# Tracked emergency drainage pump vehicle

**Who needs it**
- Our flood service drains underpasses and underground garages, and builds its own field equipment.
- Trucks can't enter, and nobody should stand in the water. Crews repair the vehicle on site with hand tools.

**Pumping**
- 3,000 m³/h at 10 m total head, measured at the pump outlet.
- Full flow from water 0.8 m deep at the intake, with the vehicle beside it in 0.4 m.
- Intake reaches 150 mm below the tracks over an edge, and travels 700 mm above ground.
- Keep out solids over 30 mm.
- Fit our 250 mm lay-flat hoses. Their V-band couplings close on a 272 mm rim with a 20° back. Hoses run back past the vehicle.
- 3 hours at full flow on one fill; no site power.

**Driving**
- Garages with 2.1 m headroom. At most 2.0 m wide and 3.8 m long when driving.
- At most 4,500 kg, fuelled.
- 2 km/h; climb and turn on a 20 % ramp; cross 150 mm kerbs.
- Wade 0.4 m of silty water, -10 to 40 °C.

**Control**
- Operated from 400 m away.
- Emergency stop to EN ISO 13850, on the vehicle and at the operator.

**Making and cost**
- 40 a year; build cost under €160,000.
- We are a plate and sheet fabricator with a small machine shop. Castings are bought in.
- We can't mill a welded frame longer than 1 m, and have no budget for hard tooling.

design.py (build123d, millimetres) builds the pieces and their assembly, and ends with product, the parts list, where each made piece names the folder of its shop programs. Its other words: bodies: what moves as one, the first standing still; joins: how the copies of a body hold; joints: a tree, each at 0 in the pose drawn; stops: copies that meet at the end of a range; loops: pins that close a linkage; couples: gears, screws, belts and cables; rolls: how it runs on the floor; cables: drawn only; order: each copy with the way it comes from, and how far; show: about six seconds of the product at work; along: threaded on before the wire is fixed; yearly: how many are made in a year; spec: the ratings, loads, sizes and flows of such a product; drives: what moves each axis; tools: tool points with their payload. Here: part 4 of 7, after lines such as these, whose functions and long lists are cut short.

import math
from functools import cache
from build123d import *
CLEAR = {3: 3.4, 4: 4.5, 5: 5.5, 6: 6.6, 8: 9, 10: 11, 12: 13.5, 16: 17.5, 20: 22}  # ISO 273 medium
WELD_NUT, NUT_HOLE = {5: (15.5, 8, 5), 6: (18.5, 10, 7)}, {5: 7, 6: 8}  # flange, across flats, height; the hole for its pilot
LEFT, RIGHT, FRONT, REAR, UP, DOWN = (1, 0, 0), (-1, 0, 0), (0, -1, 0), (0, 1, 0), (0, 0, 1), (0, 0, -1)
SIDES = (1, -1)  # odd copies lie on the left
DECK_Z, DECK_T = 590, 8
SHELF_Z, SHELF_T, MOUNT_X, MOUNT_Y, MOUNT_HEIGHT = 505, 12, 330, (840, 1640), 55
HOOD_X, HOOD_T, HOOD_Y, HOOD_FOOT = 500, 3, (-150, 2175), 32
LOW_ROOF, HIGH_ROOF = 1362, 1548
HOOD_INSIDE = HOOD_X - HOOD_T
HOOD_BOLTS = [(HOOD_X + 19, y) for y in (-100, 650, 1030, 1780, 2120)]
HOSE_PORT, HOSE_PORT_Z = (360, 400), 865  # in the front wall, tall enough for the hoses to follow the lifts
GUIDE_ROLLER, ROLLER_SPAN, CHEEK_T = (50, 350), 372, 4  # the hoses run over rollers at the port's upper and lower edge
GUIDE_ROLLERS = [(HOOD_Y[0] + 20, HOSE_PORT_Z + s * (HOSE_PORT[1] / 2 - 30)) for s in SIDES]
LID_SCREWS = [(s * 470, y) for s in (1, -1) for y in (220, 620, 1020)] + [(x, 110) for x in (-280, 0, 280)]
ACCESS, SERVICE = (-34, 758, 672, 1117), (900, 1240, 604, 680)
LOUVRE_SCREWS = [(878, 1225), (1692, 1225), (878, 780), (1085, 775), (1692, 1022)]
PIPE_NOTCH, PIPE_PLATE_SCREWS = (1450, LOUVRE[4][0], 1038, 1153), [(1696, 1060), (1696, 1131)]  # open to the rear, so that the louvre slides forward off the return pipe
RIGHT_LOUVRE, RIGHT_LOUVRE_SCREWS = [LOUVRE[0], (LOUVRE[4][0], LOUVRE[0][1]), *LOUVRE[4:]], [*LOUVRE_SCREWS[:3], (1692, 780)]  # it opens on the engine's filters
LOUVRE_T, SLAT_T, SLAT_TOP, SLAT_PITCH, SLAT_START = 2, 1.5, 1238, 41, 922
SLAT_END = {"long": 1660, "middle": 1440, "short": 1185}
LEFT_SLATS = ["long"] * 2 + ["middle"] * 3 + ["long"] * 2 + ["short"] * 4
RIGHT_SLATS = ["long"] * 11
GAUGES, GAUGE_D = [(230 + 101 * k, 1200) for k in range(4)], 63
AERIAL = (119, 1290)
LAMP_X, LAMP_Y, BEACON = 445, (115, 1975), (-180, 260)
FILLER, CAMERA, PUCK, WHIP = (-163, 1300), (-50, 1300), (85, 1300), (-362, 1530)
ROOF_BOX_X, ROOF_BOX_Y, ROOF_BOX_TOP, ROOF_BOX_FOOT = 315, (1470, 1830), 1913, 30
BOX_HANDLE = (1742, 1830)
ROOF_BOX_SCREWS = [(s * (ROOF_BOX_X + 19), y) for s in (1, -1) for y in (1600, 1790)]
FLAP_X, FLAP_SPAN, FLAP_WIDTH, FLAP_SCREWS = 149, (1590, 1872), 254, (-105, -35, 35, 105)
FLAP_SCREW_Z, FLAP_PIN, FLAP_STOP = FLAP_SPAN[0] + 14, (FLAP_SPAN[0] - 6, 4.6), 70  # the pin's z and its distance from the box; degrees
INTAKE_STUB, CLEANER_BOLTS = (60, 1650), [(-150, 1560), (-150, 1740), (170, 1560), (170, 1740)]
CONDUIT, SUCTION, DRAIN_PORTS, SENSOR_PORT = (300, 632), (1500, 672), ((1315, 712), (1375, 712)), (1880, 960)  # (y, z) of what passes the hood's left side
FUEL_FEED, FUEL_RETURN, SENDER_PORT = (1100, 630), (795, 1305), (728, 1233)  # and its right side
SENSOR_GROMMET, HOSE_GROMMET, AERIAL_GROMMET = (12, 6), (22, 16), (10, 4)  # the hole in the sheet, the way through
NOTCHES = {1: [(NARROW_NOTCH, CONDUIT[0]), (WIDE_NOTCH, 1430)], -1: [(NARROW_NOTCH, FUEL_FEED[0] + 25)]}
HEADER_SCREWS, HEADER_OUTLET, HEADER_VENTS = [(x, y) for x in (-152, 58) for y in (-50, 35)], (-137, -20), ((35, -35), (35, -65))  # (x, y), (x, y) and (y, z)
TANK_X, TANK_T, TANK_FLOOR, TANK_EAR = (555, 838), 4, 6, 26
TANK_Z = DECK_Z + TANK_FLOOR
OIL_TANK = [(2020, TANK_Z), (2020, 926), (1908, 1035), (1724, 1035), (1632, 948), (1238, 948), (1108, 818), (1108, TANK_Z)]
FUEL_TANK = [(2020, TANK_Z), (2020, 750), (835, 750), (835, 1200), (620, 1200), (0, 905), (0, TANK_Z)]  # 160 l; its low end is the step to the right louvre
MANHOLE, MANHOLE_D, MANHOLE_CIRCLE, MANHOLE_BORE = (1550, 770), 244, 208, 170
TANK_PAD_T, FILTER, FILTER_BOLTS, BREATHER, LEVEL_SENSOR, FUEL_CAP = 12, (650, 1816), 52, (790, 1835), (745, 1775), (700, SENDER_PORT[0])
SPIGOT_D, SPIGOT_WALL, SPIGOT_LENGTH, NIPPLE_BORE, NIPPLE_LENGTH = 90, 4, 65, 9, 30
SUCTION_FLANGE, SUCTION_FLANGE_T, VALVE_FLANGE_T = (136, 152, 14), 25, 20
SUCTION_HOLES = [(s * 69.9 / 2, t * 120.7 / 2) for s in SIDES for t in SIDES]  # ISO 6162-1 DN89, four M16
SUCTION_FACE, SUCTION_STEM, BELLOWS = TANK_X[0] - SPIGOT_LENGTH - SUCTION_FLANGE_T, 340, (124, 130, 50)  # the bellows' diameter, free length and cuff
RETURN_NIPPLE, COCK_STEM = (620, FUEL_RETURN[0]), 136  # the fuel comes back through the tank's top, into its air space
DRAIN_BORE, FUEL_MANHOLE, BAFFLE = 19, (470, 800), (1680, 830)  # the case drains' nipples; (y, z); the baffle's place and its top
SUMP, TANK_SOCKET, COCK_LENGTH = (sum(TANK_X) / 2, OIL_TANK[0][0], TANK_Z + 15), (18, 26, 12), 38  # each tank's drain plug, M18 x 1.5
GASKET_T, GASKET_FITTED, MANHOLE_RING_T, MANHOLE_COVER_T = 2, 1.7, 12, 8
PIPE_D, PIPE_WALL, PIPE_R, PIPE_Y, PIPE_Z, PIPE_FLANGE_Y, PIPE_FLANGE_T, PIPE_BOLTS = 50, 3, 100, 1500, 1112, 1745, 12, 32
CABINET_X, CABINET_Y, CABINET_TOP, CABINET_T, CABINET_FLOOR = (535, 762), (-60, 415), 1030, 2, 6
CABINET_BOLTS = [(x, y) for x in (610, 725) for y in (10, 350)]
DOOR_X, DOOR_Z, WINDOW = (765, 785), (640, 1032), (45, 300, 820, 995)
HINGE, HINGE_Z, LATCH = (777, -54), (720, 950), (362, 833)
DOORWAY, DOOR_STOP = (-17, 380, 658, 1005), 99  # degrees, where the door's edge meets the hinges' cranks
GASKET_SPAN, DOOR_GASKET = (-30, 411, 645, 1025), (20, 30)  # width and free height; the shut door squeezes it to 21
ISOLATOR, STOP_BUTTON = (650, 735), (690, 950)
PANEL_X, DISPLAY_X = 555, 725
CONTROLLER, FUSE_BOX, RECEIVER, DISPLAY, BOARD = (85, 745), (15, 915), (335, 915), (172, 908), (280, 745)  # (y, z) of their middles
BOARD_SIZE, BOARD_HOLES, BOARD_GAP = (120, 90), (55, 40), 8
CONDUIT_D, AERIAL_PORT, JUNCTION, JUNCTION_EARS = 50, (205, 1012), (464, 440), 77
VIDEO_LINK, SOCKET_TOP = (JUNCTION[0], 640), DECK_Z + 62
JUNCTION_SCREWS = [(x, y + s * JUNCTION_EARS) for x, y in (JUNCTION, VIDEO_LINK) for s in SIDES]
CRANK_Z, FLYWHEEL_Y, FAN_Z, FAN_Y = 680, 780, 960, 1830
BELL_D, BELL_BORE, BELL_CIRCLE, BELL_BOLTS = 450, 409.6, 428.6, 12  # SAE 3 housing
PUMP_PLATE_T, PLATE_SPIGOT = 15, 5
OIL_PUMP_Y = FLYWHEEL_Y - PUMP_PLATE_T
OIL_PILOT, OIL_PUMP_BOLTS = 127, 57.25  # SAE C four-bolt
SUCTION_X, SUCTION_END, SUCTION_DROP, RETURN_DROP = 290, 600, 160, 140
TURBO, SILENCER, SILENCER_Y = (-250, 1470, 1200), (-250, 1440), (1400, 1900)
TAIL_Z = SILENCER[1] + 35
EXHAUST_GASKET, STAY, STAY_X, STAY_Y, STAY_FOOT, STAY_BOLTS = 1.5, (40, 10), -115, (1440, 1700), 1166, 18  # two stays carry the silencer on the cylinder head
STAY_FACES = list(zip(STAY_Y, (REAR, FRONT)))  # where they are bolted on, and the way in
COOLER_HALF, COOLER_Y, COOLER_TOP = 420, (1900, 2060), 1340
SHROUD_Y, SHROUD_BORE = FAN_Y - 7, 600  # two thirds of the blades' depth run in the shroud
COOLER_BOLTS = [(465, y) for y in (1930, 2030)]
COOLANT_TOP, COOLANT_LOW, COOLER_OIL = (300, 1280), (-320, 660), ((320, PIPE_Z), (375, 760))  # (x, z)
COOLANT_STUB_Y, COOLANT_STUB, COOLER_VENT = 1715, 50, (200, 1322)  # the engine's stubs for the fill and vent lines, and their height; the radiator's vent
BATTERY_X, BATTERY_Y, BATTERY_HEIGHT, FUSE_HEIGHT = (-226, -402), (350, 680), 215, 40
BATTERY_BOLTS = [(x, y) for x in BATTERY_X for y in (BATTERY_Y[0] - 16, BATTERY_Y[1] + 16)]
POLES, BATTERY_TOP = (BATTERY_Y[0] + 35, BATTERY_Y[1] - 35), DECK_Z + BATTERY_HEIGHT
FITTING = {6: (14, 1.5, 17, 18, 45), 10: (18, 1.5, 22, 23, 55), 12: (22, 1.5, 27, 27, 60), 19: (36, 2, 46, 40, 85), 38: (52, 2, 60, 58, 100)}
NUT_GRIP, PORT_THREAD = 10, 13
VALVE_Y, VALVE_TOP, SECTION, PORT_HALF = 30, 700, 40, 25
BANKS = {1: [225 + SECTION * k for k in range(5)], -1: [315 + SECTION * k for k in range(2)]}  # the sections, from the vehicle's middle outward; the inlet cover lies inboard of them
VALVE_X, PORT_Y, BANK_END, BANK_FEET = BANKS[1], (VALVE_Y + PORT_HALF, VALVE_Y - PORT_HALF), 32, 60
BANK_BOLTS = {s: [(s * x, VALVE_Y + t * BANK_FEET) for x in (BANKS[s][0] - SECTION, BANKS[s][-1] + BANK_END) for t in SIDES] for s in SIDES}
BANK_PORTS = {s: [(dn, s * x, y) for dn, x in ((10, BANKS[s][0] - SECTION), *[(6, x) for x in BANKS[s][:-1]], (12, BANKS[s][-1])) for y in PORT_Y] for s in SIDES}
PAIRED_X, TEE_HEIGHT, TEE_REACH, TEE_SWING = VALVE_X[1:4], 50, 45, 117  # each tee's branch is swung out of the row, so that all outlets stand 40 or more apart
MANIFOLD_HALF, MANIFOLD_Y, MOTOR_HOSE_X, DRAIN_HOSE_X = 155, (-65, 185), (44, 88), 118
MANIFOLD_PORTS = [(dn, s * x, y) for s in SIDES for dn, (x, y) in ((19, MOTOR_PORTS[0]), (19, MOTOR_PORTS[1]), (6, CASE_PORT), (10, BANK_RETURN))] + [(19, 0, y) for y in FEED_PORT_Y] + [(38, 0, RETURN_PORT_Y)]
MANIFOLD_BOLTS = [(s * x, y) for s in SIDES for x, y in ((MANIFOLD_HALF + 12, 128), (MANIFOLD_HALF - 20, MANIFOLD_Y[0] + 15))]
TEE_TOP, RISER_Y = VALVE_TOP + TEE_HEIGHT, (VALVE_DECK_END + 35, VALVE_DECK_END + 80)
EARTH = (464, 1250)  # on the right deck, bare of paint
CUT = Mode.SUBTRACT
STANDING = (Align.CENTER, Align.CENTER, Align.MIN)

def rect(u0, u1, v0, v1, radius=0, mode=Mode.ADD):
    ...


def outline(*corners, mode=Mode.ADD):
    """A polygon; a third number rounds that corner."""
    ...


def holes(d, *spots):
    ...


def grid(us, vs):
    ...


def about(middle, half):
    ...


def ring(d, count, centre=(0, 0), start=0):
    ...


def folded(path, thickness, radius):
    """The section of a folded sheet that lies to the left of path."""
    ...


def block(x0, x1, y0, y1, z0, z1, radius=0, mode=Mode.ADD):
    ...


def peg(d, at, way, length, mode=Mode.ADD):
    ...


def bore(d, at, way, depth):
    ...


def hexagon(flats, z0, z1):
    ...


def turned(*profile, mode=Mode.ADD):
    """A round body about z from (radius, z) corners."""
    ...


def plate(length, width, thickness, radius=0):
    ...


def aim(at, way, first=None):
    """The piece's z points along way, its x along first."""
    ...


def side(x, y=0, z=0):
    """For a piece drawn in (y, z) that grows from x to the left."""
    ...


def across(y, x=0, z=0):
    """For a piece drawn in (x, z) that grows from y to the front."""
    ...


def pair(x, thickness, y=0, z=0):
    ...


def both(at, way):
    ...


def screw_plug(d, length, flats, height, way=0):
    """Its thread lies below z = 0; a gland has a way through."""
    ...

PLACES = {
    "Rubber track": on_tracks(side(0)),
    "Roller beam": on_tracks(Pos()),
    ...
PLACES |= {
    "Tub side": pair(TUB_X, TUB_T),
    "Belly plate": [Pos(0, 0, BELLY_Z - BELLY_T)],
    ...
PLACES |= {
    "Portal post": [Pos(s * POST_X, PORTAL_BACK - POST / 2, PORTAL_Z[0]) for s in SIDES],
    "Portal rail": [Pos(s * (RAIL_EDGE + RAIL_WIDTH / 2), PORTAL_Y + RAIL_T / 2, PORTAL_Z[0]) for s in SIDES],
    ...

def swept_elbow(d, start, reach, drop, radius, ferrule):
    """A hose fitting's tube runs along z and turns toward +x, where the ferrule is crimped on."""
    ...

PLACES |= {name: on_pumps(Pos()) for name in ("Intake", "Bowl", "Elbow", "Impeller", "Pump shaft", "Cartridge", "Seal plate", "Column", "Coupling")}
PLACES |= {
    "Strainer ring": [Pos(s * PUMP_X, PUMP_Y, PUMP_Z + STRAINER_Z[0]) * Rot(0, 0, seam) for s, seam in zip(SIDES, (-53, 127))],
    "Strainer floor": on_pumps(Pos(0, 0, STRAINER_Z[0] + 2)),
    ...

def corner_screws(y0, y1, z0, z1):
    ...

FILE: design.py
def make_filler_cap():
    with BuildPart() as cap:
        turned((30, 0), (44, 0), (44, 40), (52, 44), (52, 58, 4), (0, 60), (0, 35), (30, 35))
        block(-62, 62, -14, 14, 48, 54, 8)  # ears to turn it by
    return cap.part


# ---------------------------------------------------------------- tanks
def tank_bolts(line):
    return grid((TANK_X[0] + 45, TANK_X[1] - 45), (line[0][0] + 14, line[-1][0] - 14))


def tank_floor(line):
    with BuildPart() as floor:
        with BuildSketch():
            rect(*TANK_X, line[0][0] + TANK_EAR, line[-1][0] - TANK_EAR, 4)
            holes(CLEAR[8], *tank_bolts(line))
        extrude(amount=TANK_FLOOR)
    return floor.part


def tank_wrap(line, *openings):
    with BuildPart() as wrap:
        with BuildSketch(Plane.YZ.offset(TANK_X[0] + TANK_T)):
            folded(line, TANK_T, TANK_T)
        extrude(amount=TANK_X[1] - TANK_X[0] - 2 * TANK_T)
        for d, spot in openings:
            bore(d, (*spot, max(z for _, z in line)), DOWN, TANK_T)
        if line[0][0] == SUMP[1]:
            bore(TANK_SOCKET[0], SUMP, FRONT, TANK_T)
    return wrap.part


def tank_side(line, *openings):
    with BuildPart() as wall:
        with BuildSketch():
            outline(*line)
            for d, spot in openings:
                holes(d, spot)
        extrude(amount=TANK_T)
    return wall.part


def make_oil_tank_floor():
    return tank_floor(OIL_TANK)


def make_oil_tank_wrap():
    return tank_wrap(OIL_TANK, (94, FILTER), (32, BREATHER), (24, LEVEL_SENSOR))


def make_oil_tank_outer_side():
    return tank_side(OIL_TANK, (MANHOLE_BORE, MANHOLE))


def make_oil_tank_inner_side():
    return tank_side(OIL_TANK, (SPIGOT_D - 2 * SPIGOT_WALL, SUCTION), *[(DRAIN_BORE, port) for port in DRAIN_PORTS])


def make_tank_baffle():
    """The return oil rises over it and sheds its air before it reaches the suction; its corners let the tank drain"""
    x0, x1, snipe = TANK_X[0] + TANK_T, TANK_X[1] - TANK_T, 20
    with BuildPart() as weir:
        with BuildSketch():
            outline((x0 + snipe, TANK_Z), (x1 - snipe, TANK_Z), (x1, TANK_Z + snipe), (x1, BAFFLE[1]), (x0, BAFFLE[1]), (x0, TANK_Z + snipe))
        extrude(amount=TANK_T)
    return weir.part


def make_fuel_tank_floor():
    return tank_floor(FUEL_TANK)


def make_fuel_tank_wrap():
    return tank_wrap(FUEL_TANK[2:], *[(d, (sum(TANK_X) - x, y)) for d, (x, y) in ((54, FUEL_CAP), (NIPPLE_BORE, RETURN_NIPPLE))])


def make_fuel_tank_step():
    y, z = FUEL_TANK[2]
    return tank_wrap([*FUEL_TANK[:2], (y - TANK_T, z)])


def make_fuel_tank_outer_side():
    return tank_side(FUEL_TANK, (MANHOLE_BORE, FUEL_MANHOLE))


def make_fuel_tank_inner_side():
    return tank_side(FUEL_TANK, (NIPPLE_BORE, FUEL_FEED))


def make_tank_spigot():
    """The suction line's stub: 1 m/s at 310 l/min"""
    with BuildPart() as stub:
        Cylinder(SPIGOT_D / 2, SPIGOT_LENGTH, align=STANDING)
        Cylinder(SPIGOT_D / 2 - SPIGOT_WALL, SPIGOT_LENGTH, align=STANDING, mode=CUT)
    return stub.part


def suction_flange(thickness, hole, way=0):
    with BuildPart() as flange:
        with BuildSketch():
            RectangleRounded(*SUCTION_FLANGE)
            holes(hole, *SUCTION_HOLES)
            if way:
                Circle(way / 2, mode=CUT)
        extrude(amount=thickness)
    return flange.part


def make_spigot_flange():
    return suction_flange(SUCTION_FLANGE_T, 16, SPIGOT_D - 2 * SPIGOT_WALL)


def make_suction_valve():
    """Butterfly valve and hose elbow, with its flange on z = 0. The long stem brings the lever up behind the louvre"""
    stem, reach = VALVE_FLANGE_T + 15, SUCTION_FACE - SUCTION_X
    with BuildPart() as valve:
        add(suction_flange(VALVE_FLANGE_T, CLEAR[16]))
        peg(SPIGOT_D + 18, (0, 0, 0), UP, 60)
        swept_elbow(SPIGOT_D, 40, reach, SUCTION_DROP, 100, SPIGOT_D + 4)
        peg(SPIGOT_D + 8, (SUCTION_DROP, 0, reach), RIGHT, 8)  # bead
        peg(24, (0, 0, stem), REAR, SUCTION_STEM)
        block(-12, 110, SUCTION_STEM, SUCTION_STEM + 8, *about(stem, 10))
    return valve.part


def make_suction_bellows():
    """It takes up the engine's movement. Its cuff is clamped behind the elbow's bead, which ends at z = 0"""
    (d, length, cuff), r = BELLOWS, SPIGOT_D / 2 + 2
    with BuildPart() as bellows:
        turned((r, -cuff), (r + 6, -cuff), (r + 6, -40), (r + 8, -40), (r + 8, -14), (r + 6, -14), (r + 6, 10), (d / 2 + 2, 40, 25), (r + 4, 70), (r + 4, length),
               (r - 2, length), (r - 2, 70), (d / 2 - 4, 40, 20), (r + 2, 10), (r + 2, -8), (r, -8))
    return bellows.part


def make_fuel_cock():
    """Its lever stands above the tank's step: open along the hood, shut when swung out over the step"""
    with BuildPart() as cock:
        add(screw_plug(TANK_SOCKET[0], 10, 24, 22))
        peg(12, (0, 0, 0), UP, COCK_LENGTH)
        peg(12, (0, 0, 12), REAR, COCK_STEM)
        block(-8, 60, COCK_STEM, COCK_STEM + 6, 4, 20)
    return cock.part


def tank_nipple(way):
    r = way / 2
    with BuildPart() as nipple:
        turned((r, 0), (r + 6.5, 0), (r + 6.5, 8), (r + 1.5, 8), (r + 1.5, NIPPLE_LENGTH - 6), (r + 2, NIPPLE_LENGTH - 6), (r + 1, NIPPLE_LENGTH), (r, NIPPLE_LENGTH))
    return nipple.part


def make_fuel_filler():
    """Weld-on neck with its vented cap and level sender"""
    with BuildPart() as filler:
        turned((0, 0), (36, 0), (36, 22), (46, 22), (46, 46, 5), (0, 48))
    return filler.part


def manhole_disc(inside, screw, thickness):
    with BuildPart() as disc:
        with BuildSketch():
            Circle(MANHOLE_D / 2)
            if inside:
                Circle(inside / 2, mode=CUT)
            holes(screw, *ring(MANHOLE_CIRCLE, 8))
        extrude(amount=thickness)
    return disc.part


def make_manhole_ring():
    return manhole_disc(MANHOLE_BORE, 8, MANHOLE_RING_T)


def make_manhole_gasket():
    return manhole_disc(MANHOLE_BORE, CLEAR[8], GASKET_T)


def make_manhole_cover():
    return manhole_disc(0, CLEAR[8], MANHOLE_COVER_T)


FILTER_HOLES = grid(about(FILTER[0], FILTER_BOLTS), about(FILTER[1], FILTER_BOLTS))
PAD_TOP = OIL_TANK[2][1] + TANK_PAD_T


def make_tank_pad():
    with BuildPart() as pad:
        with BuildSketch():
            rect(TANK_X[0] + 20, TANK_X[1] - 14, *about(FILTER[1], 72), 8)
            holes(92, FILTER)
            holes(8, *FILTER_HOLES)
            holes(24, BREATHER)
            holes(16, LEVEL_SENSOR)
        extrude(amount=TANK_PAD_T)
    return pad.part


def make_return_filter():
    high, face = PIPE_Z - PAD_TOP, PIPE_FLANGE_Y - FILTER[1]
    with BuildPart() as head:
        turned((0, -260), (45, -260), (45, 0), (52, 0), (52, 108), (0, 108))
        block(-66, 66, -66, 66, 0, 10, 14)
        block(-56, 56, -56, 56, 108, 120, 12)
        block(-43, 43, face, 0, high - 43, high + 41)
        bore(PIPE_D - 2 * PIPE_WALL, (0, face, high), REAR, 30)
        for x, y in grid(about(0, FILTER_BOLTS), about(0, FILTER_BOLTS)):
            bore(CLEAR[8], (x, y, 0), UP, 10)
        for x, z in grid(about(0, PIPE_BOLTS), about(high, PIPE_BOLTS)):
            bore(8, (x, face, z), REAR, 17)
    return head.part


def make_breather():
    with BuildPart() as cap:
        turned((0, -10), (12, -10), (12, 0), (24, 0), (24, 14), (38, 14), (38, 62, 8), (0, 64))
    return cap.part


def make_level_sensor():
    with BuildPart() as sensor:
        turned((0, -260), (5, -260), (5, -10), (8, -10), (8, 0), (15, 0), (15, 42, 3), (0, 42))
    return sensor.part


PIPE_START, PIPE_END = HOOD_X - 10, PIPE_FLANGE_Y - GASKET_FITTED - PIPE_FLANGE_T
STUB_D, STUB_LENGTH, STUB_THREAD = 52, 30, 16  # ISO 8434-1 42L, M52 x 2


def make_return_pipe():
    with BuildPart() as pipe:
        with BuildLine():
            FilletPolyline((0, 0), (FILTER[0] - PIPE_START, 0), (FILTER[0] - PIPE_START, PIPE_END - PIPE_Y), radius=PIPE_R)
        with BuildSketch(Plane.YZ):
            Circle(PIPE_D / 2)
            Circle(PIPE_D / 2 - PIPE_WALL, mode=CUT)
        sweep()
    return pipe.part


def make_return_hose_end():
    """Its swivel nut is screwed on the pipe's stub, whose end is z = 0"""
    with BuildPart() as end:
        swept_elbow(42, 0, PIPE_START - STUB_LENGTH - COOLER_OIL[0][0], RETURN_DROP, 80, 58)
        hexagon(60, -STUB_THREAD, 10)
        bore(STUB_D, (0, 0, 0), DOWN, STUB_THREAD)
    return end.part


def pipe_square(thickness):
    with BuildPart() as flange:
        with BuildSketch():
            RectangleRounded(88, 88, 10)
            Circle(PIPE_D / 2 - PIPE_WALL, mode=CUT)
            holes(CLEAR[8], *grid(about(0, PIPE_BOLTS), about(0, PIPE_BOLTS)))
        extrude(amount=thickness)
    return flange.part


def make_pipe_flange():
    return pipe_square(PIPE_FLANGE_T)


def make_pipe_gasket():
    return pipe_square(GASKET_T)


# ---------------------------------------------------------------- cabinet
CABINET_Z = (DECK_Z + CABINET_FLOOR, CABINET_TOP - CABINET_T)
PANEL_SCREWS = [(CONTROLLER[0] + s * 85, CONTROLLER[1]) for s in SIDES] + [(y, z + s * 62) for y, z in (FUSE_BOX, RECEIVER) for s in SIDES]
DISPLAY_SCREWS = grid(about(DISPLAY[0], 95), DISPLAY[1:])
BOARD_SCREWS = grid(about(BOARD[0], BOARD_HOLES[0]), about(BOARD[1], BOARD_HOLES[1]))


def make_cabinet_shell():
    (x0, x1), (y0, y1) = CABINET_X, CABINET_Y
    with BuildPart() as shell:
        with BuildSketch(Plane.XY.offset(CABINET_Z[0])):
            folded([(x1, y1), (x0, y1), (x0, y0), (x1, y0)], CABINET_T, CABINET_T)
        extrude(amount=CABINET_Z[1] - CABINET_Z[0])
        bore(22.3, (ISOLATOR[0], y0, ISOLATOR[1]), REAR, CABINET_T)
        bore(22.3, (STOP_BUTTON[0], y1, STOP_BUTTON[1]), FRONT, CABINET_T)
        bore(CONDUIT_D, (x0, *CONDUIT), LEFT, CABINET_T)
        bore(AERIAL_GROMMET[0], (x0, *AERIAL_PORT), LEFT, CABINET_T)
    return shell.part


def make_cabinet_floor():
    with BuildPart() as floor:
        with BuildSketch():
            rect(*CABINET_X, *CABINET_Y, 2)
            holes(CLEAR[8], *CABINET_BOLTS)
        extrude(amount=CABINET_FLOOR)
    return floor.part


def make_cabinet_roof():
    return plate(CABINET_X[1] - CABINET_X[0], CABINET_Y[1] - CABINET_Y[0], CABINET_T, 2)


def make_cabinet_frame():
    with BuildPart() as frame:
        with BuildSketch():
            rect(CABINET_Y[0] + CABINET_T, CABINET_Y[1] - CABINET_T, *CABINET_Z)
            rect(*DOORWAY, 8, CUT)
        extrude(amount=CABINET_T)
    return frame.part


def make_mounting_panel():
    back, y0, y1 = CABINET_X[0] + CABINET_T, CABINET_Y[0] + 30, CABINET_Y[1] - 30
    with BuildPart() as panel:
        with BuildSketch(Plane.XY.offset(670)):
            folded([(back, y0), (PANEL_X, y0), (PANEL_X, y1), (back, y1)], HOOD_T, HOOD_T)
        extrude(amount=325)
        for d, spots in ((NUT_HOLE[5], PANEL_SCREWS), (3, BOARD_SCREWS)):
            for y, z in spots:
                bore(d, (PANEL_X, y, z), RIGHT, HOOD_T)
    return panel.part


def make_display_bracket():
    with BuildPart() as bracket:
        with BuildSketch():
            rect(*about(DISPLAY[0], 108), DISPLAY[1] - 30, CABINET_Z[1])
            holes(NUT_HOLE[5], *DISPLAY_SCREWS)
        extrude(amount=HOOD_T)
    return bracket.part


def make_cabinet_door():
    (x0, x1), (y0, y1), (z0, z1) = DOOR_X, (CABINET_Y[0] - 2, CABINET_Y[1] + 2), DOOR_Z
    corner = 2 * CABINET_T + 0.5
    with BuildPart() as door:
        with BuildSketch(Plane.XY.offset(z0 + corner)):
            folded([(x0, y0), (x1, y0), (x1, y1), (x0, y1)], CABINET_T, CABINET_T)
        extrude(amount=z1 - z0 - 2 * corner)
        with BuildSketch(Plane.XZ.offset(corner - y1)):
            folded([(x0, z0), (x1, z0), (x1, z1), (x0, z1)], CABINET_T, CABINET_T)
        extrude(amount=y1 - y0 - 2 * corner)
        with BuildSketch(Plane.YZ.offset(x1)):
            rect(*WINDOW, 26)
            with Locations(LATCH):
                Circle(11.15)
        extrude(amount=-CABINET_T, mode=CUT)
    return door.part


def make_door_gasket():
    """Drawn at its free height; the door's inner face is z = 0"""
    y0, y1, z0, z1 = GASKET_SPAN
    with BuildPart() as gasket:
        with BuildSketch():
            for step, mode in ((0, Mode.ADD), (DOOR_GASKET[0], CUT)):
                rect(y0 + step, y1 - step, z0 + step, z1 - step, 24 - step, mode)
        extrude(amount=-DOOR_GASKET[1])
    return gasket.part


def window_outline(grow, mode=Mode.ADD):
    rect(WINDOW[0] - grow, WINDOW[1] + grow, WINDOW[2] - grow, WINDOW[3] + grow, 26 + grow, mode)


def make_window_seal():
    """An H section round the pane; the door's inner face is z = 0."""
    with BuildPart() as seal:
        for z, high, outer, inner in ((-3, 3, 5, -9), (0, CABINET_T, 0, -4), (CABINET_T, 3, 5, -9)):
            with BuildSketch(Plane.XY.offset(z)):
                window_outline(outer)
                window_outline(inner, CUT)
            extrude(amount=high)
    return seal.part


def make_window_pane():
    with BuildPart() as pane:
        with BuildSketch():
            window_outline(-4.2)
        extrude(amount=CABINET_T)
    return pane.part


def make_cabinet_knuckle():
    """The pin and its crank, which the door's edge swings round"""
    with BuildPart() as knuckle:
        turned((0, -20), (4.5, -20), (4.5, 0), (2.5, 0), (2.5, 17), (1.5, 19), (0, 19))
        block(-4, 4, 0, 22, -20, 0)
        block(CABINET_X[1] - HINGE[0], 0, 15, 22, -20, 0)
    return knuckle.part


def make_door_knuckle():
    with BuildPart() as knuckle:
        peg(9, (0, 0, 0.1), UP, 20)
        block(0, DOOR_X[1] - CABINET_T - HINGE[0], -4, 4, 0.1, 20.1)
        bore(5.1, (0, 0, 0), UP, 21)
    return knuckle.part


def make_latch_housing():
    with BuildPart() as housing:
        block(-14, 14, -45, 45, 0, 5, 10)
        peg(22, (0, 0, 0), DOWN, 18)
        bore(10.1, (0, 0, 5), DOWN, 30)
    return housing.part


def make_latch_handle():
    with BuildPart() as handle:
        block(-8, 8, -38, 38, 5.1, 12, 6)
        peg(10, (0, 0, 6), DOWN, 37)
    return handle.part


def make_latch_tongue():
    """Its leading edge is a ramp that draws the door onto the gasket"""
    grip = CABINET_X[1] - CABINET_T - DOOR_X[1]
    with BuildPart() as tongue:
        with BuildSketch(Plane.YZ.offset(12)):
            Polygon((-10, grip), (-10, grip - 6), (-4, grip - 6), (16, grip - 14), (16, grip - 10), (-4, grip), align=None)
        extrude(amount=22)
        block(-10, 14, -10, 10, grip - 6, grip, 6)
        peg(18, (0, 0, grip - 1), UP, 7.9)
        bore(10, (0, 0, 0), DOWN, 40)
    return tongue.part


def make_isolator_knob():
    with BuildPart() as knob:
        turned((0, -16), (11, -16), (11, 0), (36, 0), (36, 8, 3), (24, 10), (24, 18), (0, 18))
        block(-9, 9, -32, 32, 18, 40, 6)
    return knob.part


def make_stop_button():
    with BuildPart() as button:
        turned((0, -16), (11, -16), (11, 0), (15, 0), (15, 11), (9, 11), (9, 20), (20, 20), (20, 39, 8), (0, 39))
    return button.part


def contact_block(width, depth):
    """Behind the cabinet's wall, screwed on the operator's neck."""
    with BuildPart() as body:
        block(*about(0, width / 2), *about(0, width / 2), -CABINET_T, -depth, 4)
        bore(22, (0, 0, 0), DOWN, 18)
    return body.part


def electric_box(width, height, depth, ears):
    """A sealed housing on z = 0, with two ears for M5 screws and a plug in its lower face."""
    with BuildPart() as housing:
        block(*about(0, width / 2), *about(0, height / 2), 0, depth, 6)
        chamfer(housing.edges().group_by(Axis.Z)[-1], 2)
        for s in SIDES:
            x, y = s * ears[0], s * ears[1]
            block(*about(x, 12), *about(y, 12), 0, 4, 4)
            bore(CLEAR[5], (x, y, 0), UP, 4)
        if ears[0]:
            block(-35, 35, -height / 2 - 14, 0, 8, depth - 6, 3)
    return housing.part


def slat_places(kind):
    return [aim((s * (HOOD_X + LOUVRE_T), (SLAT_START + SLAT_END[kind]) / 2, SLAT_TOP - SLAT_PITCH * k), (0, -s, 0), (s, 0, 0))
            for s, slats in zip(SIDES, (LEFT_SLATS, RIGHT_SLATS)) for k, row in enumerate(slats) if row == kind]


def sides_at(x, spots):
    return [side(x, y, z) for y, z in spots]


def on_manholes(out, spots=((0, 0),)):
    return [aim((s * (TANK_X[1] + out), y + u, z + v), (s, 0, 0), REAR) for s, (y, z) in zip(SIDES, (MANHOLE, FUEL_MANHOLE)) for u, v in spots]


FUEL_SHIFT = -sum(TANK_X)
LID_TOP = LOW_ROOF + HOOD_T
LEFT_COVER_SCREWS = corner_screws(*ACCESS) + corner_screws(*SERVICE) + PIPE_PLATE_SCREWS + LOUVRE_SCREWS
COVER_OUT = MANHOLE_RING_T + GASKET_FITTED
PLACES |= {
    "Left hood side": [Pos(HOOD_INSIDE, 0, 0)],
    "Right hood side": [Pos(-HOOD_INSIDE, 0, 0)],
    "Hood front": [Pos()],
    "Hood top": [Pos()],
    "Hood rear": [Pos()],
    "Cooler duct": [Pos()],
    "Cooler seal": [across(COOLER_Y[1] - 5)],
    "Roller cheek": pair(ROLLER_SPAN / 2, CHEEK_T),
    **{name: sides_at(0, GUIDE_ROLLERS) for name in ("Hose roller", "Hose roller axle")},
    "Hose roller bolt": [aim((s * (ROLLER_SPAN / 2 + CHEEK_T), y, z), (s, 0, 0)) for s in SIDES for y, z in GUIDE_ROLLERS],
    "Hood bolt": [Pos(s * x, y, DECK_Z + HOOD_T) for s in SIDES for x, y in HOOD_BOLTS],
    "Hood lid": [Pos(0, 0, LOW_ROOF)],
    "Lid screw": [Pos(x, y, LID_TOP) for x, y in LID_SCREWS],
    "Access plate": [side(HOOD_X)],
    "Service plate": [side(HOOD_X)],
    "Left louvre": [side(HOOD_X)],
    "Pipe plate": [side(HOOD_X)],
    "Right louvre": [side(-HOOD_X - LOUVRE_T)],
    "Long slat": slat_places("long"),
    "Middle slat": slat_places("middle"),
    "Short slat": slat_places("short"),
    "Left cover screw": sides_at(HOOD_X + LOUVRE_T, LEFT_COVER_SCREWS),
    "Right cover screw": [aim((-HOOD_X - LOUVRE_T, y, z), RIGHT) for y, z in RIGHT_LOUVRE_SCREWS],
    "Pipe grommet": [side(HOOD_X, PIPE_Y, PIPE_Z)],
    "Sleeve clamp": [side(HOOD_X + 38, PIPE_Y, PIPE_Z)],
    "Conduit sleeve": [aim((CABINET_X[0] + CABINET_T, *CONDUIT), RIGHT)],
    "Sensor grommet": [side(HOOD_INSIDE, *SENSOR_PORT), side(-HOOD_X, *SENDER_PORT)],
    "Hose grommet": [side(-HOOD_X, *FUEL_RETURN)],
    "Narrow edging": [side(x, NOTCHES[s][0][1], DECK_Z) for s, x in zip(SIDES, (HOOD_INSIDE, -HOOD_X))],
    "Wide edging": [side(HOOD_INSIDE, NOTCHES[1][1][1], DECK_Z)],
    "Aerial grommet": [side(CABINET_X[0], *AERIAL_PORT)],
    "Port edging": [across(HOOD_Y[0] + HOOD_T, z=HOSE_PORT_Z)],
    "Left side nut": [aim((HOOD_INSIDE, y, z), RIGHT) for y, z in LEFT_COVER_SCREWS],
    "Right side nut": sides_at(-HOOD_INSIDE, RIGHT_LOUVRE_SCREWS),
    "Top nut": [aim((x, y, z - HOOD_T), DOWN) for z, spots in ((LOW_ROOF, LID_SCREWS[:6]), (HIGH_ROOF, ROOF_BOX_SCREWS)) for x, y in spots],
    "Front nut": [aim((x, y, LOW_ROOF - HOOD_T), DOWN) for x, y in LID_SCREWS[6:]],
    "Flap nut": [aim((s * FLAP_X + x, ROOF_BOX_Y[0], FLAP_SCREW_Z), REAR) for s in SIDES for x in FLAP_SCREWS],
    "Panel nut": [aim((PANEL_X - HOOD_T, y, z), RIGHT) for y, z in PANEL_SCREWS],
    "Display nut": [aim((DISPLAY_X - HOOD_T, y, z), RIGHT) for y, z in DISPLAY_SCREWS],
    "Junction box": [Pos(*JUNCTION, DECK_Z)],
    "Video link": [Pos(*VIDEO_LINK, DECK_Z)],
    "Earth bolt": [Pos(-EARTH[0], EARTH[1], DECK_Z)],
    "Junction screw": [Pos(x, y, DECK_Z + 4) for x, y in JUNCTION_SCREWS],
    "Roof box": [Pos()],
    "Roof box front": [across(ROOF_BOX_Y[0] + HOOD_T)],
    "Roof box rear": [across(ROOF_BOX_Y[1])],
    "Roof box screw": [Pos(x, y, HIGH_ROOF + HOOD_T) for x, y in ROOF_BOX_SCREWS],
    "Box corner": [across(ROOF_BOX_Y[0], s * (ROOF_BOX_X - 3), ROOF_BOX_TOP - 3) * Rot(0, 0, 90 * (s < 0)) for s in SIDES],
    "Box handle": [aim((s * ROOF_BOX_X, *BOX_HANDLE), (s, 0, 0), (0, s, 0)) for s in SIDES],
    **{name: [across(ROOF_BOX_Y[0], s * FLAP_X) for s in SIDES] for name in ("Roof flap", "Flap rim", "Flap hinge fixed leaf", "Flap hinge moving leaf")},
    "Flap screw": [across(ROOF_BOX_Y[0] - HOOD_T - 1.5, s * FLAP_X + x, FLAP_SCREW_Z) for s in SIDES for x in FLAP_SCREWS],
    "Flap magnet": [across(ROOF_BOX_Y[0], s * FLAP_X, FLAP_SPAN[1] - 10) for s in SIDES],
    **{name: [Pos(s * LAMP_X, y, z) * Rot(0, 0, turn) for y, z, turn in zip(LAMP_Y, (LID_TOP, HIGH_ROOF), (0, 180)) for s in SIDES] for name in ("Work lamp", "Lamp lens")},
    **{name: [Pos(*BEACON, LID_TOP)] for name in ("Beacon base", "Beacon dome")},
    "Camera": [Pos(*CAMERA, HIGH_ROOF)],
    "Puck aerial": [Pos(*PUCK, HIGH_ROOF)],
    "Whip aerial": [Pos(*WHIP, HIGH_ROOF)],
    "Lid nut": [aim((x, y, LOW_ROOF), DOWN) for x, y in (BEACON, *grid(about(0, LAMP_X), LAMP_Y[:1]))],
    "Roof nut": [aim((x, y, HIGH_ROOF - HOOD_T), DOWN) for x, y in (CAMERA, PUCK, WHIP, *grid(about(0, LAMP_X), LAMP_Y[1:]))],
    "Radio aerial": [side(HOOD_X, *AERIAL)],
    "Gauge": sides_at(HOOD_X, GAUGES),
    "Gauge dial": sides_at(HOOD_X, GAUGES),
    "Gauge nut": sides_at(HOOD_INSIDE - 10, GAUGES),
    **{name: [Pos(*FILLER, HIGH_ROOF)] for name in ("Header tank", "Filler cap")},
    "Header screw": [Pos(FILLER[0] + x, FILLER[1] + y, HIGH_ROOF) for x, y in HEADER_SCREWS],
    "Oil tank floor": [Pos(0, 0, DECK_Z)],
    "Oil tank wrap": [Pos()],
    "Oil tank outer side": [side(TANK_X[1] - TANK_T)],
    "Oil tank inner side": [side(TANK_X[0])],
    "Fuel tank floor": [Pos(FUEL_SHIFT, 0, DECK_Z)],
    "Fuel tank wrap": [Pos(FUEL_SHIFT, 0, 0)],
    "Fuel tank step": [Pos(FUEL_SHIFT, 0, 0)],
    "Fuel tank outer side": [side(-TANK_X[1])],
    "Fuel tank inner side": [side(-TANK_X[0] - TANK_T)],

    "Tank spigot": [aim((TANK_X[0], *SUCTION), RIGHT)],
    "Spigot flange": [side(SUCTION_FACE, *SUCTION)],
    "Suction valve": [aim((SUCTION_FACE, *SUCTION), RIGHT, FRONT)],
    "Suction screw": [aim((SUCTION_FACE - VALVE_FLANGE_T, SUCTION[0] + y, SUCTION[1] + z), RIGHT) for y, z in SUCTION_HOLES],
    "Suction bellows": [across(SUCTION[0] - SUCTION_DROP, SUCTION_X, SUCTION[1])],
    "Tank baffle": [across(BAFFLE[0])],
    "Drain nipple": [aim((TANK_X[0], *port), RIGHT) for port in DRAIN_PORTS],
    "Tank nipple": [Pos(-RETURN_NIPPLE[0], RETURN_NIPPLE[1], FUEL_TANK[3][1])],
    "Tank socket": [*both(SUMP, REAR), side(-TANK_X[0], *FUEL_FEED)],
    "Tank plug": [place * Pos(0, 0, TANK_SOCKET[2]) for place in both(SUMP, REAR)],
    "Fuel cock": [side(TANK_SOCKET[2] - TANK_X[0], *FUEL_FEED)],
    "Fuel filler": [Pos(-FUEL_CAP[0], FUEL_CAP[1], FUEL_TANK[3][1])],
    "Tank bolt": [Pos(s * x, y, TANK_Z) for s, line in zip(SIDES, (OIL_TANK, FUEL_TANK)) for x, y in tank_bolts(line)],
    "Manhole ring": on_manholes(0),
    "Manhole gasket": on_manholes(MANHOLE_RING_T),
    "Manhole cover": on_manholes(COVER_OUT),
    "Manhole screw": on_manholes(COVER_OUT + MANHOLE_COVER_T, ring(MANHOLE_CIRCLE, 8)),
    "Tank pad": [Pos(0, 0, PAD_TOP - TANK_PAD_T)],
    "Return filter": [Pos(*FILTER, PAD_TOP)],
    "Filter screw": [Pos(x, y, PAD_TOP + 10) for x, y in FILTER_HOLES],
    "Breather": [Pos(*BREATHER, PAD_TOP)],
    "Level sensor": [Pos(*LEVEL_SENSOR, PAD_TOP)],
    "Return pipe": [Pos(PIPE_START, PIPE_Y, PIPE_Z)],
    "Pipe stub": [aim((PIPE_START, PIPE_Y, PIPE_Z), RIGHT)],
    "Return hose end": [aim((PIPE_START - STUB_LENGTH, PIPE_Y, PIPE_Z), RIGHT, REAR)],
    "Pipe flange": [across(PIPE_END + PIPE_FLANGE_T, FILTER[0], PIPE_Z)],
    "Pipe gasket": [across(PIPE_FLANGE_Y, FILTER[0], PIPE_Z)],
    "Pipe screw": [across(PIPE_END, x, z) for x, z in grid(about(FILTER[0], PIPE_BOLTS), about(PIPE_Z, PIPE_BOLTS))],
    "Cabinet shell": [Pos()],
    "Cabinet floor": [Pos(0, 0, DECK_Z)],
    "Cabinet roof": [Pos(sum(CABINET_X) / 2, sum(CABINET_Y) / 2, CABINET_Z[1])],
    "Cabinet frame": [side(CABINET_X[1] - CABINET_T)],
    "Cabinet bolt": [Pos(x, y, CABINET_Z[0]) for x, y in CABINET_BOLTS],
    "Mounting panel": [Pos()],
    "Display bracket": [side(DISPLAY_X - HOOD_T)],
    "Cabinet door": [Pos()],
    **{name: [side(DOOR_X[1] - CABINET_T)] for name in ("Window seal", "Window pane", "Door gasket")},
    **{name: [Pos(*HINGE, z) for z in HINGE_Z] for name in ("Cabinet knuckle", "Door knuckle")},
    **{name: [side(DOOR_X[1], *LATCH)] for name in ("Latch housing", "Latch handle", "Latch tongue")},
    "Latch nut": [side(DOOR_X[1] - CABINET_T - 5, *LATCH)],
    **{name: [across(CABINET_Y[0], *ISOLATOR)] for name in ("Isolator knob", "Isolator")},
    **{name: [aim((STOP_BUTTON[0], CABINET_Y[1], STOP_BUTTON[1]), REAR, LEFT)] for name in ("Stop button", "Stop contacts")},
    "Controller": [side(PANEL_X, *CONTROLLER)],
    "Fuse box": [side(PANEL_X, *FUSE_BOX)],
    "Radio receiver": [side(PANEL_X, *RECEIVER)],
    "Display": [side(DISPLAY_X, *DISPLAY)],
    "Panel screw": sides_at(PANEL_X + 4, PANEL_SCREWS) + sides_at(DISPLAY_X + 4, DISPLAY_SCREWS),
    "Stop relay board": [side(PANEL_X + BOARD_GAP, *BOARD)],
    "Board spacer": sides_at(PANEL_X, BOARD_SCREWS),
    "Board screw": sides_at(PANEL_X + BOARD_GAP + 1.6, BOARD_SCREWS),
}


# ---------------------------------------------------------------- power pack
def stay_mouths(origin, z):
    """The stays' tapped holes about that height, from a piece's origin, with the way in."""
    return [((STAY_X - origin[0], y - origin[1], level - origin[2]), way) for y, way in STAY_FACES for level in about(z, STAY_BOLTS)]


def stay_pads(origin, z, reach):
    with BuildPart() as pads:
        for y, way in STAY_FACES:
            x, face = STAY_X - origin[0], y - origin[1]
            block(x - STAY[0] / 2 - reach, x + STAY[0] / 2, face, face + 20 * way[1], *about(z - origin[2], 2 * STAY_BOLTS))
        for at, way in stay_mouths(origin, z):
            bore(10, at, way, 18)
    add(pads.solids())


def make_engine():
    """Six-cylinder turbo diesel with its feet, starter, alternator and pipes; the flywheel housing's face is the origin"""
    foot = SHELF_Z + MOUNT_HEIGHT - CRANK_Z
    x, y, z = TURBO[0], TURBO[1] - FLYWHEEL_Y, TURBO[2] - CRANK_Z
    with BuildPart() as engine:
        peg(BELL_D, (0, 0, 0), REAR, 120)
        block(-165, 165, 110, 940, -120, 320, 20)
        block(-130, 130, 160, 900, -290, -120, 30)  # sump
        block(-135, 135, 130, 920, 320, 450, 15)  # head
        for k in range(6):  # rocker covers and exhaust runners
            block(-90, 70, 145 + 128 * k, 260 + 128 * k, 450, 520, 20)
            peg(50, (-130, 200 + 128 * k, 380), RIGHT, 60)
        peg(64, (-195, 170, 380), REAR, 700)
        block(135, 205, 170, 880, 340, 470, 15)  # aftercooler
        peg(170, (x, y - 45, z - 105), REAR, 90)  # turbine
        peg(160, (x, y + 75, z - 105), REAR, 80)  # compressor
        peg(60, (x, y, z - 105), REAR, 100)
        peg(80, (x, y, z), DOWN, 60)
        block(x - 62, x + 62, y - 45, y + 45, z - 18, z, 14)
        peg(90, (x, INTAKE_STUB[1] - FLYWHEEL_Y, z - 110), UP, 215)  # air pipe
        peg(88, (x, INTAKE_STUB[1] - FLYWHEEL_Y, z + 58), LEFT, INTAKE_STUB[0] - x)
        peg(92, (INTAKE_STUB[0], INTAKE_STUB[1] - FLYWHEEL_Y, z + 10), UP, 130)
        peg(110, (-215, 110, -20), REAR, 260)  # starter
        peg(140, (225, 790, 170), REAR, 150)  # alternator
        block(160, 250, 330, 620, 60, 200, 12)  # injection pump and control unit
        for k in (430, 560):
            peg(95, (-205, k, 60), UP, 180)  # filters
        peg(200, (0, 940, 0), REAR, 50)
        peg(130, (0, 930, FAN_Z - CRANK_Z), REAR, FAN_Y - FLYWHEEL_Y - 955)
        for (px, pz), (qx, qz), stub in ((COOLANT_TOP, (60, 1090), 8), (COOLANT_LOW, (-150, 720), 25)):
            peg(44, (qx, 895, qz - CRANK_Z), (px - qx, 0, pz - qz), math.hypot(px - qx, pz - qz))
            peg(50, (px, 865, pz - CRANK_Z), REAR, 95)
            peg(stub, (px, COOLANT_STUB_Y - FLYWHEEL_Y, pz - CRANK_Z), UP, COOLANT_STUB)
        for at in MOUNT_Y:
            block(*about(0, MOUNT_X + 45), *about(at - FLYWHEEL_Y, 40), foot, foot + 20, 12)
            for s in SIDES:
                bore(CLEAR[16], (s * MOUNT_X, at - FLYWHEEL_Y, foot), UP, 20)
        bore(BELL_BORE, (0, 0, 0), REAR, 18)
        bore(46, (0, 0, 0), REAR, 70)  # splined hub of the flexible coupling
        for px, pz in ring(BELL_CIRCLE, BELL_BOLTS, start=15):
            bore(10, (px, 0, pz), REAR, 22)
        for s in SIDES:
            bore(10, (x + s * 48, y, z), DOWN, 18)
        stay_pads((0, FLYWHEEL_Y, CRANK_Z), STAY_FOOT, 0)
    return engine.part


def make_engine_fan():
    with BuildPart() as fan:
        Cylinder(80, 50)
        for k in range(7):
            with Locations(Rot(0, 0, 360 * k / 7) * Pos(175, 0, 0) * Rot(24, 0, 0)):
                Box(220, 100, 4)
    return fan.part


def make_engine_mount():
    with BuildPart() as mount:
        turned((0, 0), (50, 0), (50, 4), (44, MOUNT_HEIGHT / 2), (50, MOUNT_HEIGHT - 4), (50, MOUNT_HEIGHT), (0, MOUNT_HEIGHT))
        bore(16, (0, 0, 0), UP, 22)
        bore(16, (0, 0, MOUNT_HEIGHT), DOWN, 22)
    return mount.part


def make_pump_plate():
    with BuildPart() as disc:
        peg(BELL_D + 16, (0, 0, 0), UP, PUMP_PLATE_T)
        peg(BELL_BORE - 0.1, (0, 0, 0), DOWN, PLATE_SPIGOT)
        with BuildSketch():
            Circle(OIL_PILOT / 2 + 0.05)
            with Locations(*ring(BELL_CIRCLE, BELL_BOLTS, start=15)):
                Circle(CLEAR[10] / 2)
            with GridLocations(2 * OIL_PUMP_BOLTS, 2 * OIL_PUMP_BOLTS, 2, 2):
                Circle(6)
        extrude(amount=PUMP_PLATE_T, both=True, mode=CUT)
    return disc.part


def make_oil_pumps():
    """Two piston pumps and a twin gear pump in line along z, from their flange"""
    with BuildPart() as pumps:
        turned((0, -75), (22, -75), (22, -12), (OIL_PILOT / 2, -12), (OIL_PILOT / 2, 0), (60, 0), (60, 70), (0, 70))
        block(-75, 75, -75, 75, 0, 20, 14)
        for z in (70, 265):
            block(-90, 90, -85, 85, z, z + 180, 35)
            peg(120, (0, 0, z + 170), UP, 30)
            block(-125, -80, -30, 30, z + 30, z + 150, 6)  # regulator
            peg(46, (0, 80, z + 110), REAR, 25)
        block(-55, 55, -60, 60, 460, 540, 25)
        block(80, 135, *about(SUCTION[1] - CRANK_Z, 46), 150, 400, 20)  # suction gallery and its elbow
        knee = (SUCTION_X, SUCTION[1] - CRANK_Z, 275)
        peg(SPIGOT_D, knee, RIGHT, SUCTION_X - 130)
        peg(SPIGOT_D, knee, DOWN, knee[2] - OIL_PUMP_Y + SUCTION_END)
        with Locations(knee):
            Sphere(SPIGOT_D / 2 + 4)
        for x, y in grid(about(0, OIL_PUMP_BOLTS), about(0, OIL_PUMP_BOLTS)):
            bore(CLEAR[12], (x, y, 0), UP, 20)
    return pumps.part


def make_cooler():
    """Radiator and oil cooler side by side in one frame with the fan's shroud"""
    y0, y1 = COOLER_Y
    with BuildPart() as pack:
        block(-COOLER_HALF, COOLER_HALF, y0, y1, DECK_Z + 4, COOLER_TOP)
        block(*about(0, COOLER_HALF + 68), y0 + 10, y1 - 10, DECK_Z, DECK_Z + 10)
        peg(SHROUD_BORE + 14, (0, y0, FAN_Z), FRONT, y0 - SHROUD_Y)
        bore(SHROUD_BORE, (0, SHROUD_Y, FAN_Z), REAR, y0 - SHROUD_Y + 30)
        block(*about(0, COOLER_HALF - 30), y0 + 4, y0 + 40, *about(FAN_Z, 330), mode=CUT)  # the plenum spreads the air over the core
        with BuildSketch(Plane.XZ.offset(-y1)):
            with Locations((0, FAN_Z)):
                with GridLocations(0, 40, 1, 16):
                    Rectangle(2 * COOLER_HALF - 80, 26)
        extrude(amount=y1 - y0 - 20, mode=CUT)
        for x, z in (COOLANT_TOP, COOLANT_LOW, *COOLER_OIL):
            peg(46, (x, y0, z), FRONT, 30)
        peg(8, (COOLER_VENT[0], y0, COOLER_VENT[1]), FRONT, 30)
        for s in SIDES:
            for x, y in COOLER_BOLTS:
                bore(CLEAR[8], (s * x, y, DECK_Z), UP, 10)
    return pack.part


def make_silencer():
    """Its inlet flange is the origin"""
    high, (y0, y1) = SILENCER[1] - TURBO[2], (y - TURBO[1] for y in SILENCER_Y)
    with BuildPart() as can:
        peg(180, (0, y0, high), REAR, y1 - y0)
        fillet(can.edges().filter_by(GeomType.CIRCLE), 15)
        peg(70, (0, 0, EXHAUST_GASKET), UP, high)
        for z in range(65, 140, 14):  # bellows
            turned((34, z), (41, z, 3), (41, z + 7, 3), (34, z + 7))
        block(-62, 62, -45, 45, EXHAUST_GASKET, 12, 14)
        peg(70, (0, y1, TAIL_Z - TURBO[2]), REAR, 110)
        stay_pads(TURBO, SILENCER[1], 40)
        for s in SIDES:
            bore(CLEAR[10], (s * 48, 0, 0), UP, 12)
    return can.part


def make_exhaust_gasket():
    with BuildPart() as gasket:
        with BuildSketch():
            RectangleRounded(124, 90, 14)
            Circle(33, mode=CUT)
            holes(CLEAR[10], (48, 0), (-48, 0))
        extrude(amount=EXHAUST_GASKET)
    return gasket.part


def make_silencer_stay():
    with BuildPart() as stay:
        with BuildSketch():
            rect(*about(STAY_X, STAY[0] / 2), STAY_FOOT - 35, SILENCER[1] + 35, 6)
            holes(CLEAR[10], *[(STAY_X, level) for z in (STAY_FOOT, SILENCER[1]) for level in about(z, STAY_BOLTS)])
        extrude(amount=STAY[1])
    return stay.part


def make_tail_pipe():
    with BuildPart() as pipe:
        turned((35, 0), (40, 0), (40, 25), (37, 25), (37, 215), (35, 215))
    return pipe.part


def make_air_cleaner():
    """Its outlet is the origin"""
    with BuildPart() as cleaner:
        peg(250, (-330, 0, 160), LEFT, 530)
        fillet(cleaner.edges().filter_by(GeomType.CIRCLE), 25)
        peg(96, (0, 0, -30), UP, 120)
        for x in sorted({x - INTAKE_STUB[0] for x, _ in CLEANER_BOLTS}):
            block(x - 15, x + 15, -105, 105, 0, 110)
        for x, y in CLEANER_BOLTS:
            bore(8, (x - INTAKE_STUB[0], y - INTAKE_STUB[1], 0), UP, 18)
    return cleaner.part


def make_battery():
    with BuildPart() as battery:
        block(-86, 86, *BATTERY_Y, 0, BATTERY_HEIGHT - 18, 6)
        block(-30, 30, BATTERY_Y[0] - 30, BATTERY_Y[1] + 30, 0, 10, 6)
        for y in POLES:
            peg(18, (0, y, BATTERY_HEIGHT), DOWN, 20)
        for _, y in BATTERY_BOLTS[:2]:
            bore(CLEAR[8], (0, y, 0), UP, 10)
    return battery.part


def make_battery_fuse():
    """It is clamped on the plus pole, whose top is z = 0"""
    with BuildPart() as fuse:
        block(-16, 16, -16, 16, -16, FUSE_HEIGHT, 4)
        bore(18, (0, 0, 0), DOWN, 16)
    return fuse.part


def port_studs(ports):
    """The screw-in connectors that the hose ends' nuts go on."""
    for dn, x, y in ports:
        peg(FITTING[dn][0], (x, y, VALVE_TOP - DECK_Z), DOWN, 24)


def valve_bank(s):
    """Solenoid sections between an inlet cover, with its feed and return ports, and an end cover"""
    high, sections = VALVE_TOP - DECK_Z, [s * x for x in BANKS[s]]
    with BuildPart() as bank:
        block(sections[0] - s * 1.5 * SECTION, sections[-1] + s * (BANK_END + 12), *about(VALVE_Y, 45), 8, high - 22, 4)
        for x in sections:
            block(x - 18, x + 18, *about(VALVE_Y, 48), 12, high - 14, 2)
            peg(34, (x, VALVE_Y - 105, 45), REAR, 210)
        port_studs(BANK_PORTS[s])
        for x, y in BANK_BOLTS[s]:
            block(*about(x, 11), *about(y, 18), 0, 10, 5)
            bore(CLEAR[8], (x, y, 0), UP, 10)
    return bank.part


def make_left_valve_bank():
    """Left slide, second lift, main lift, tilt and left track."""
    return valve_bank(1)


def make_right_valve_bank():
    """Right slide and right track."""
    return valve_bank(-1)


def make_port_tee():
    """A swivel run tee with an elbow on its branch joins both cylinders of an axis to one port"""
    thread, _, flats, *_ = FITTING[6]
    with BuildPart() as tee:
        hexagon(flats, -NUT_GRIP, 6)
        peg(thread, (0, 0, 0), UP, TEE_HEIGHT)
        block(-9, TEE_REACH + 9, -8, 8, 13, 29, 6)
        peg(thread, (TEE_REACH, 0, TEE_HEIGHT), DOWN, 25)
        bore(thread, (0, 0, 0), DOWN, NUT_GRIP)
    return tee.part


def straight_end(dn):
    """A hose's swivel nut and crimped ferrule; the port's cone lies at z = 0"""
    thread, _, flats, ferrule, length = FITTING[dn]
    with BuildPart() as end:
        hexagon(flats, -NUT_GRIP, 0.4 * flats)
        turned((0, 0), (0.35 * ferrule, 0), (0.35 * ferrule, 0.4 * length), (ferrule / 2, 0.4 * length), (ferrule / 2, length), (0, length))
        bore(thread, (0, 0, 0), DOWN, NUT_GRIP)
    return end.part


def tee_outlet(x, far, swung):
    """The run's or the swung branch's outlet, on a section's rear or far port."""
    turn = math.radians(SIDES[far] * TEE_SWING)
    return x + swung * TEE_REACH * math.cos(turn), PORT_Y[far] + swung * TEE_REACH * math.sin(turn)


def hose_ends(dn):
    ports = [Pos(x, y, VALVE_TOP) for size, x, y in BANK_PORTS[1] + BANK_PORTS[-1] + MANIFOLD_PORTS if size == dn and x not in PAIRED_X]
    return ports + [Pos(*tee_outlet(x, far, swung), TEE_TOP) for x in PAIRED_X for far, swung in grid((0, 1), (0, 1)) if dn == 6]


def socket_box(sockets):
    """A sealed box on the deck with keyed sockets (diameter, x, y) in its lid"""
    with BuildPart() as box:
        add(electric_box(54, 130, 45, (0, JUNCTION_EARS)))
        for d, x, y in sockets:
            peg(d, (x, y, 40), UP, SOCKET_TOP - DECK_Z - 40)
    return box.part


def make_manifold():
    """Relief, unloading and anti-cavitation valves for both pump motors, a return gallery and a gallery for the motors' case drains"""
    top = VALVE_TOP - DECK_Z - 20
    with BuildPart() as manifold:
        block(-MANIFOLD_HALF, MANIFOLD_HALF, *MANIFOLD_Y, 0, top, 4)
        for s in SIDES:
            block(s * (MANIFOLD_HALF - 38), s * (MANIFOLD_HALF + 10), MANIFOLD_Y[0] - 10, MANIFOLD_Y[0] + 33, 10, top, 8, CUT)  # pocket for a bolt
            peg(36, (s * 85, MANIFOLD_Y[0] + 25, top), UP, 60)  # unloading valve
        for x, y in MANIFOLD_BOLTS:
            block(*about(x, 14), *about(y, 14), 0, 10, 5)
            bore(CLEAR[8], (x, y, 0), UP, 10)
        port_studs(MANIFOLD_PORTS)
    return manifold.part


def make_stop_relay_board():
    with BuildPart() as board:
        with BuildSketch():
            Rectangle(*BOARD_SIZE)
            holes(3.2, *grid(about(0, BOARD_HOLES[0]), about(0, BOARD_HOLES[1])))
        extrude(amount=1.6)
    return board.part


def make_board_spacer():
    with BuildPart() as spacer:
        Cylinder(3, BOARD_GAP, align=STANDING)
        Cylinder(1.6, BOARD_GAP, align=STANDING, mode=CUT)
    return spacer.part
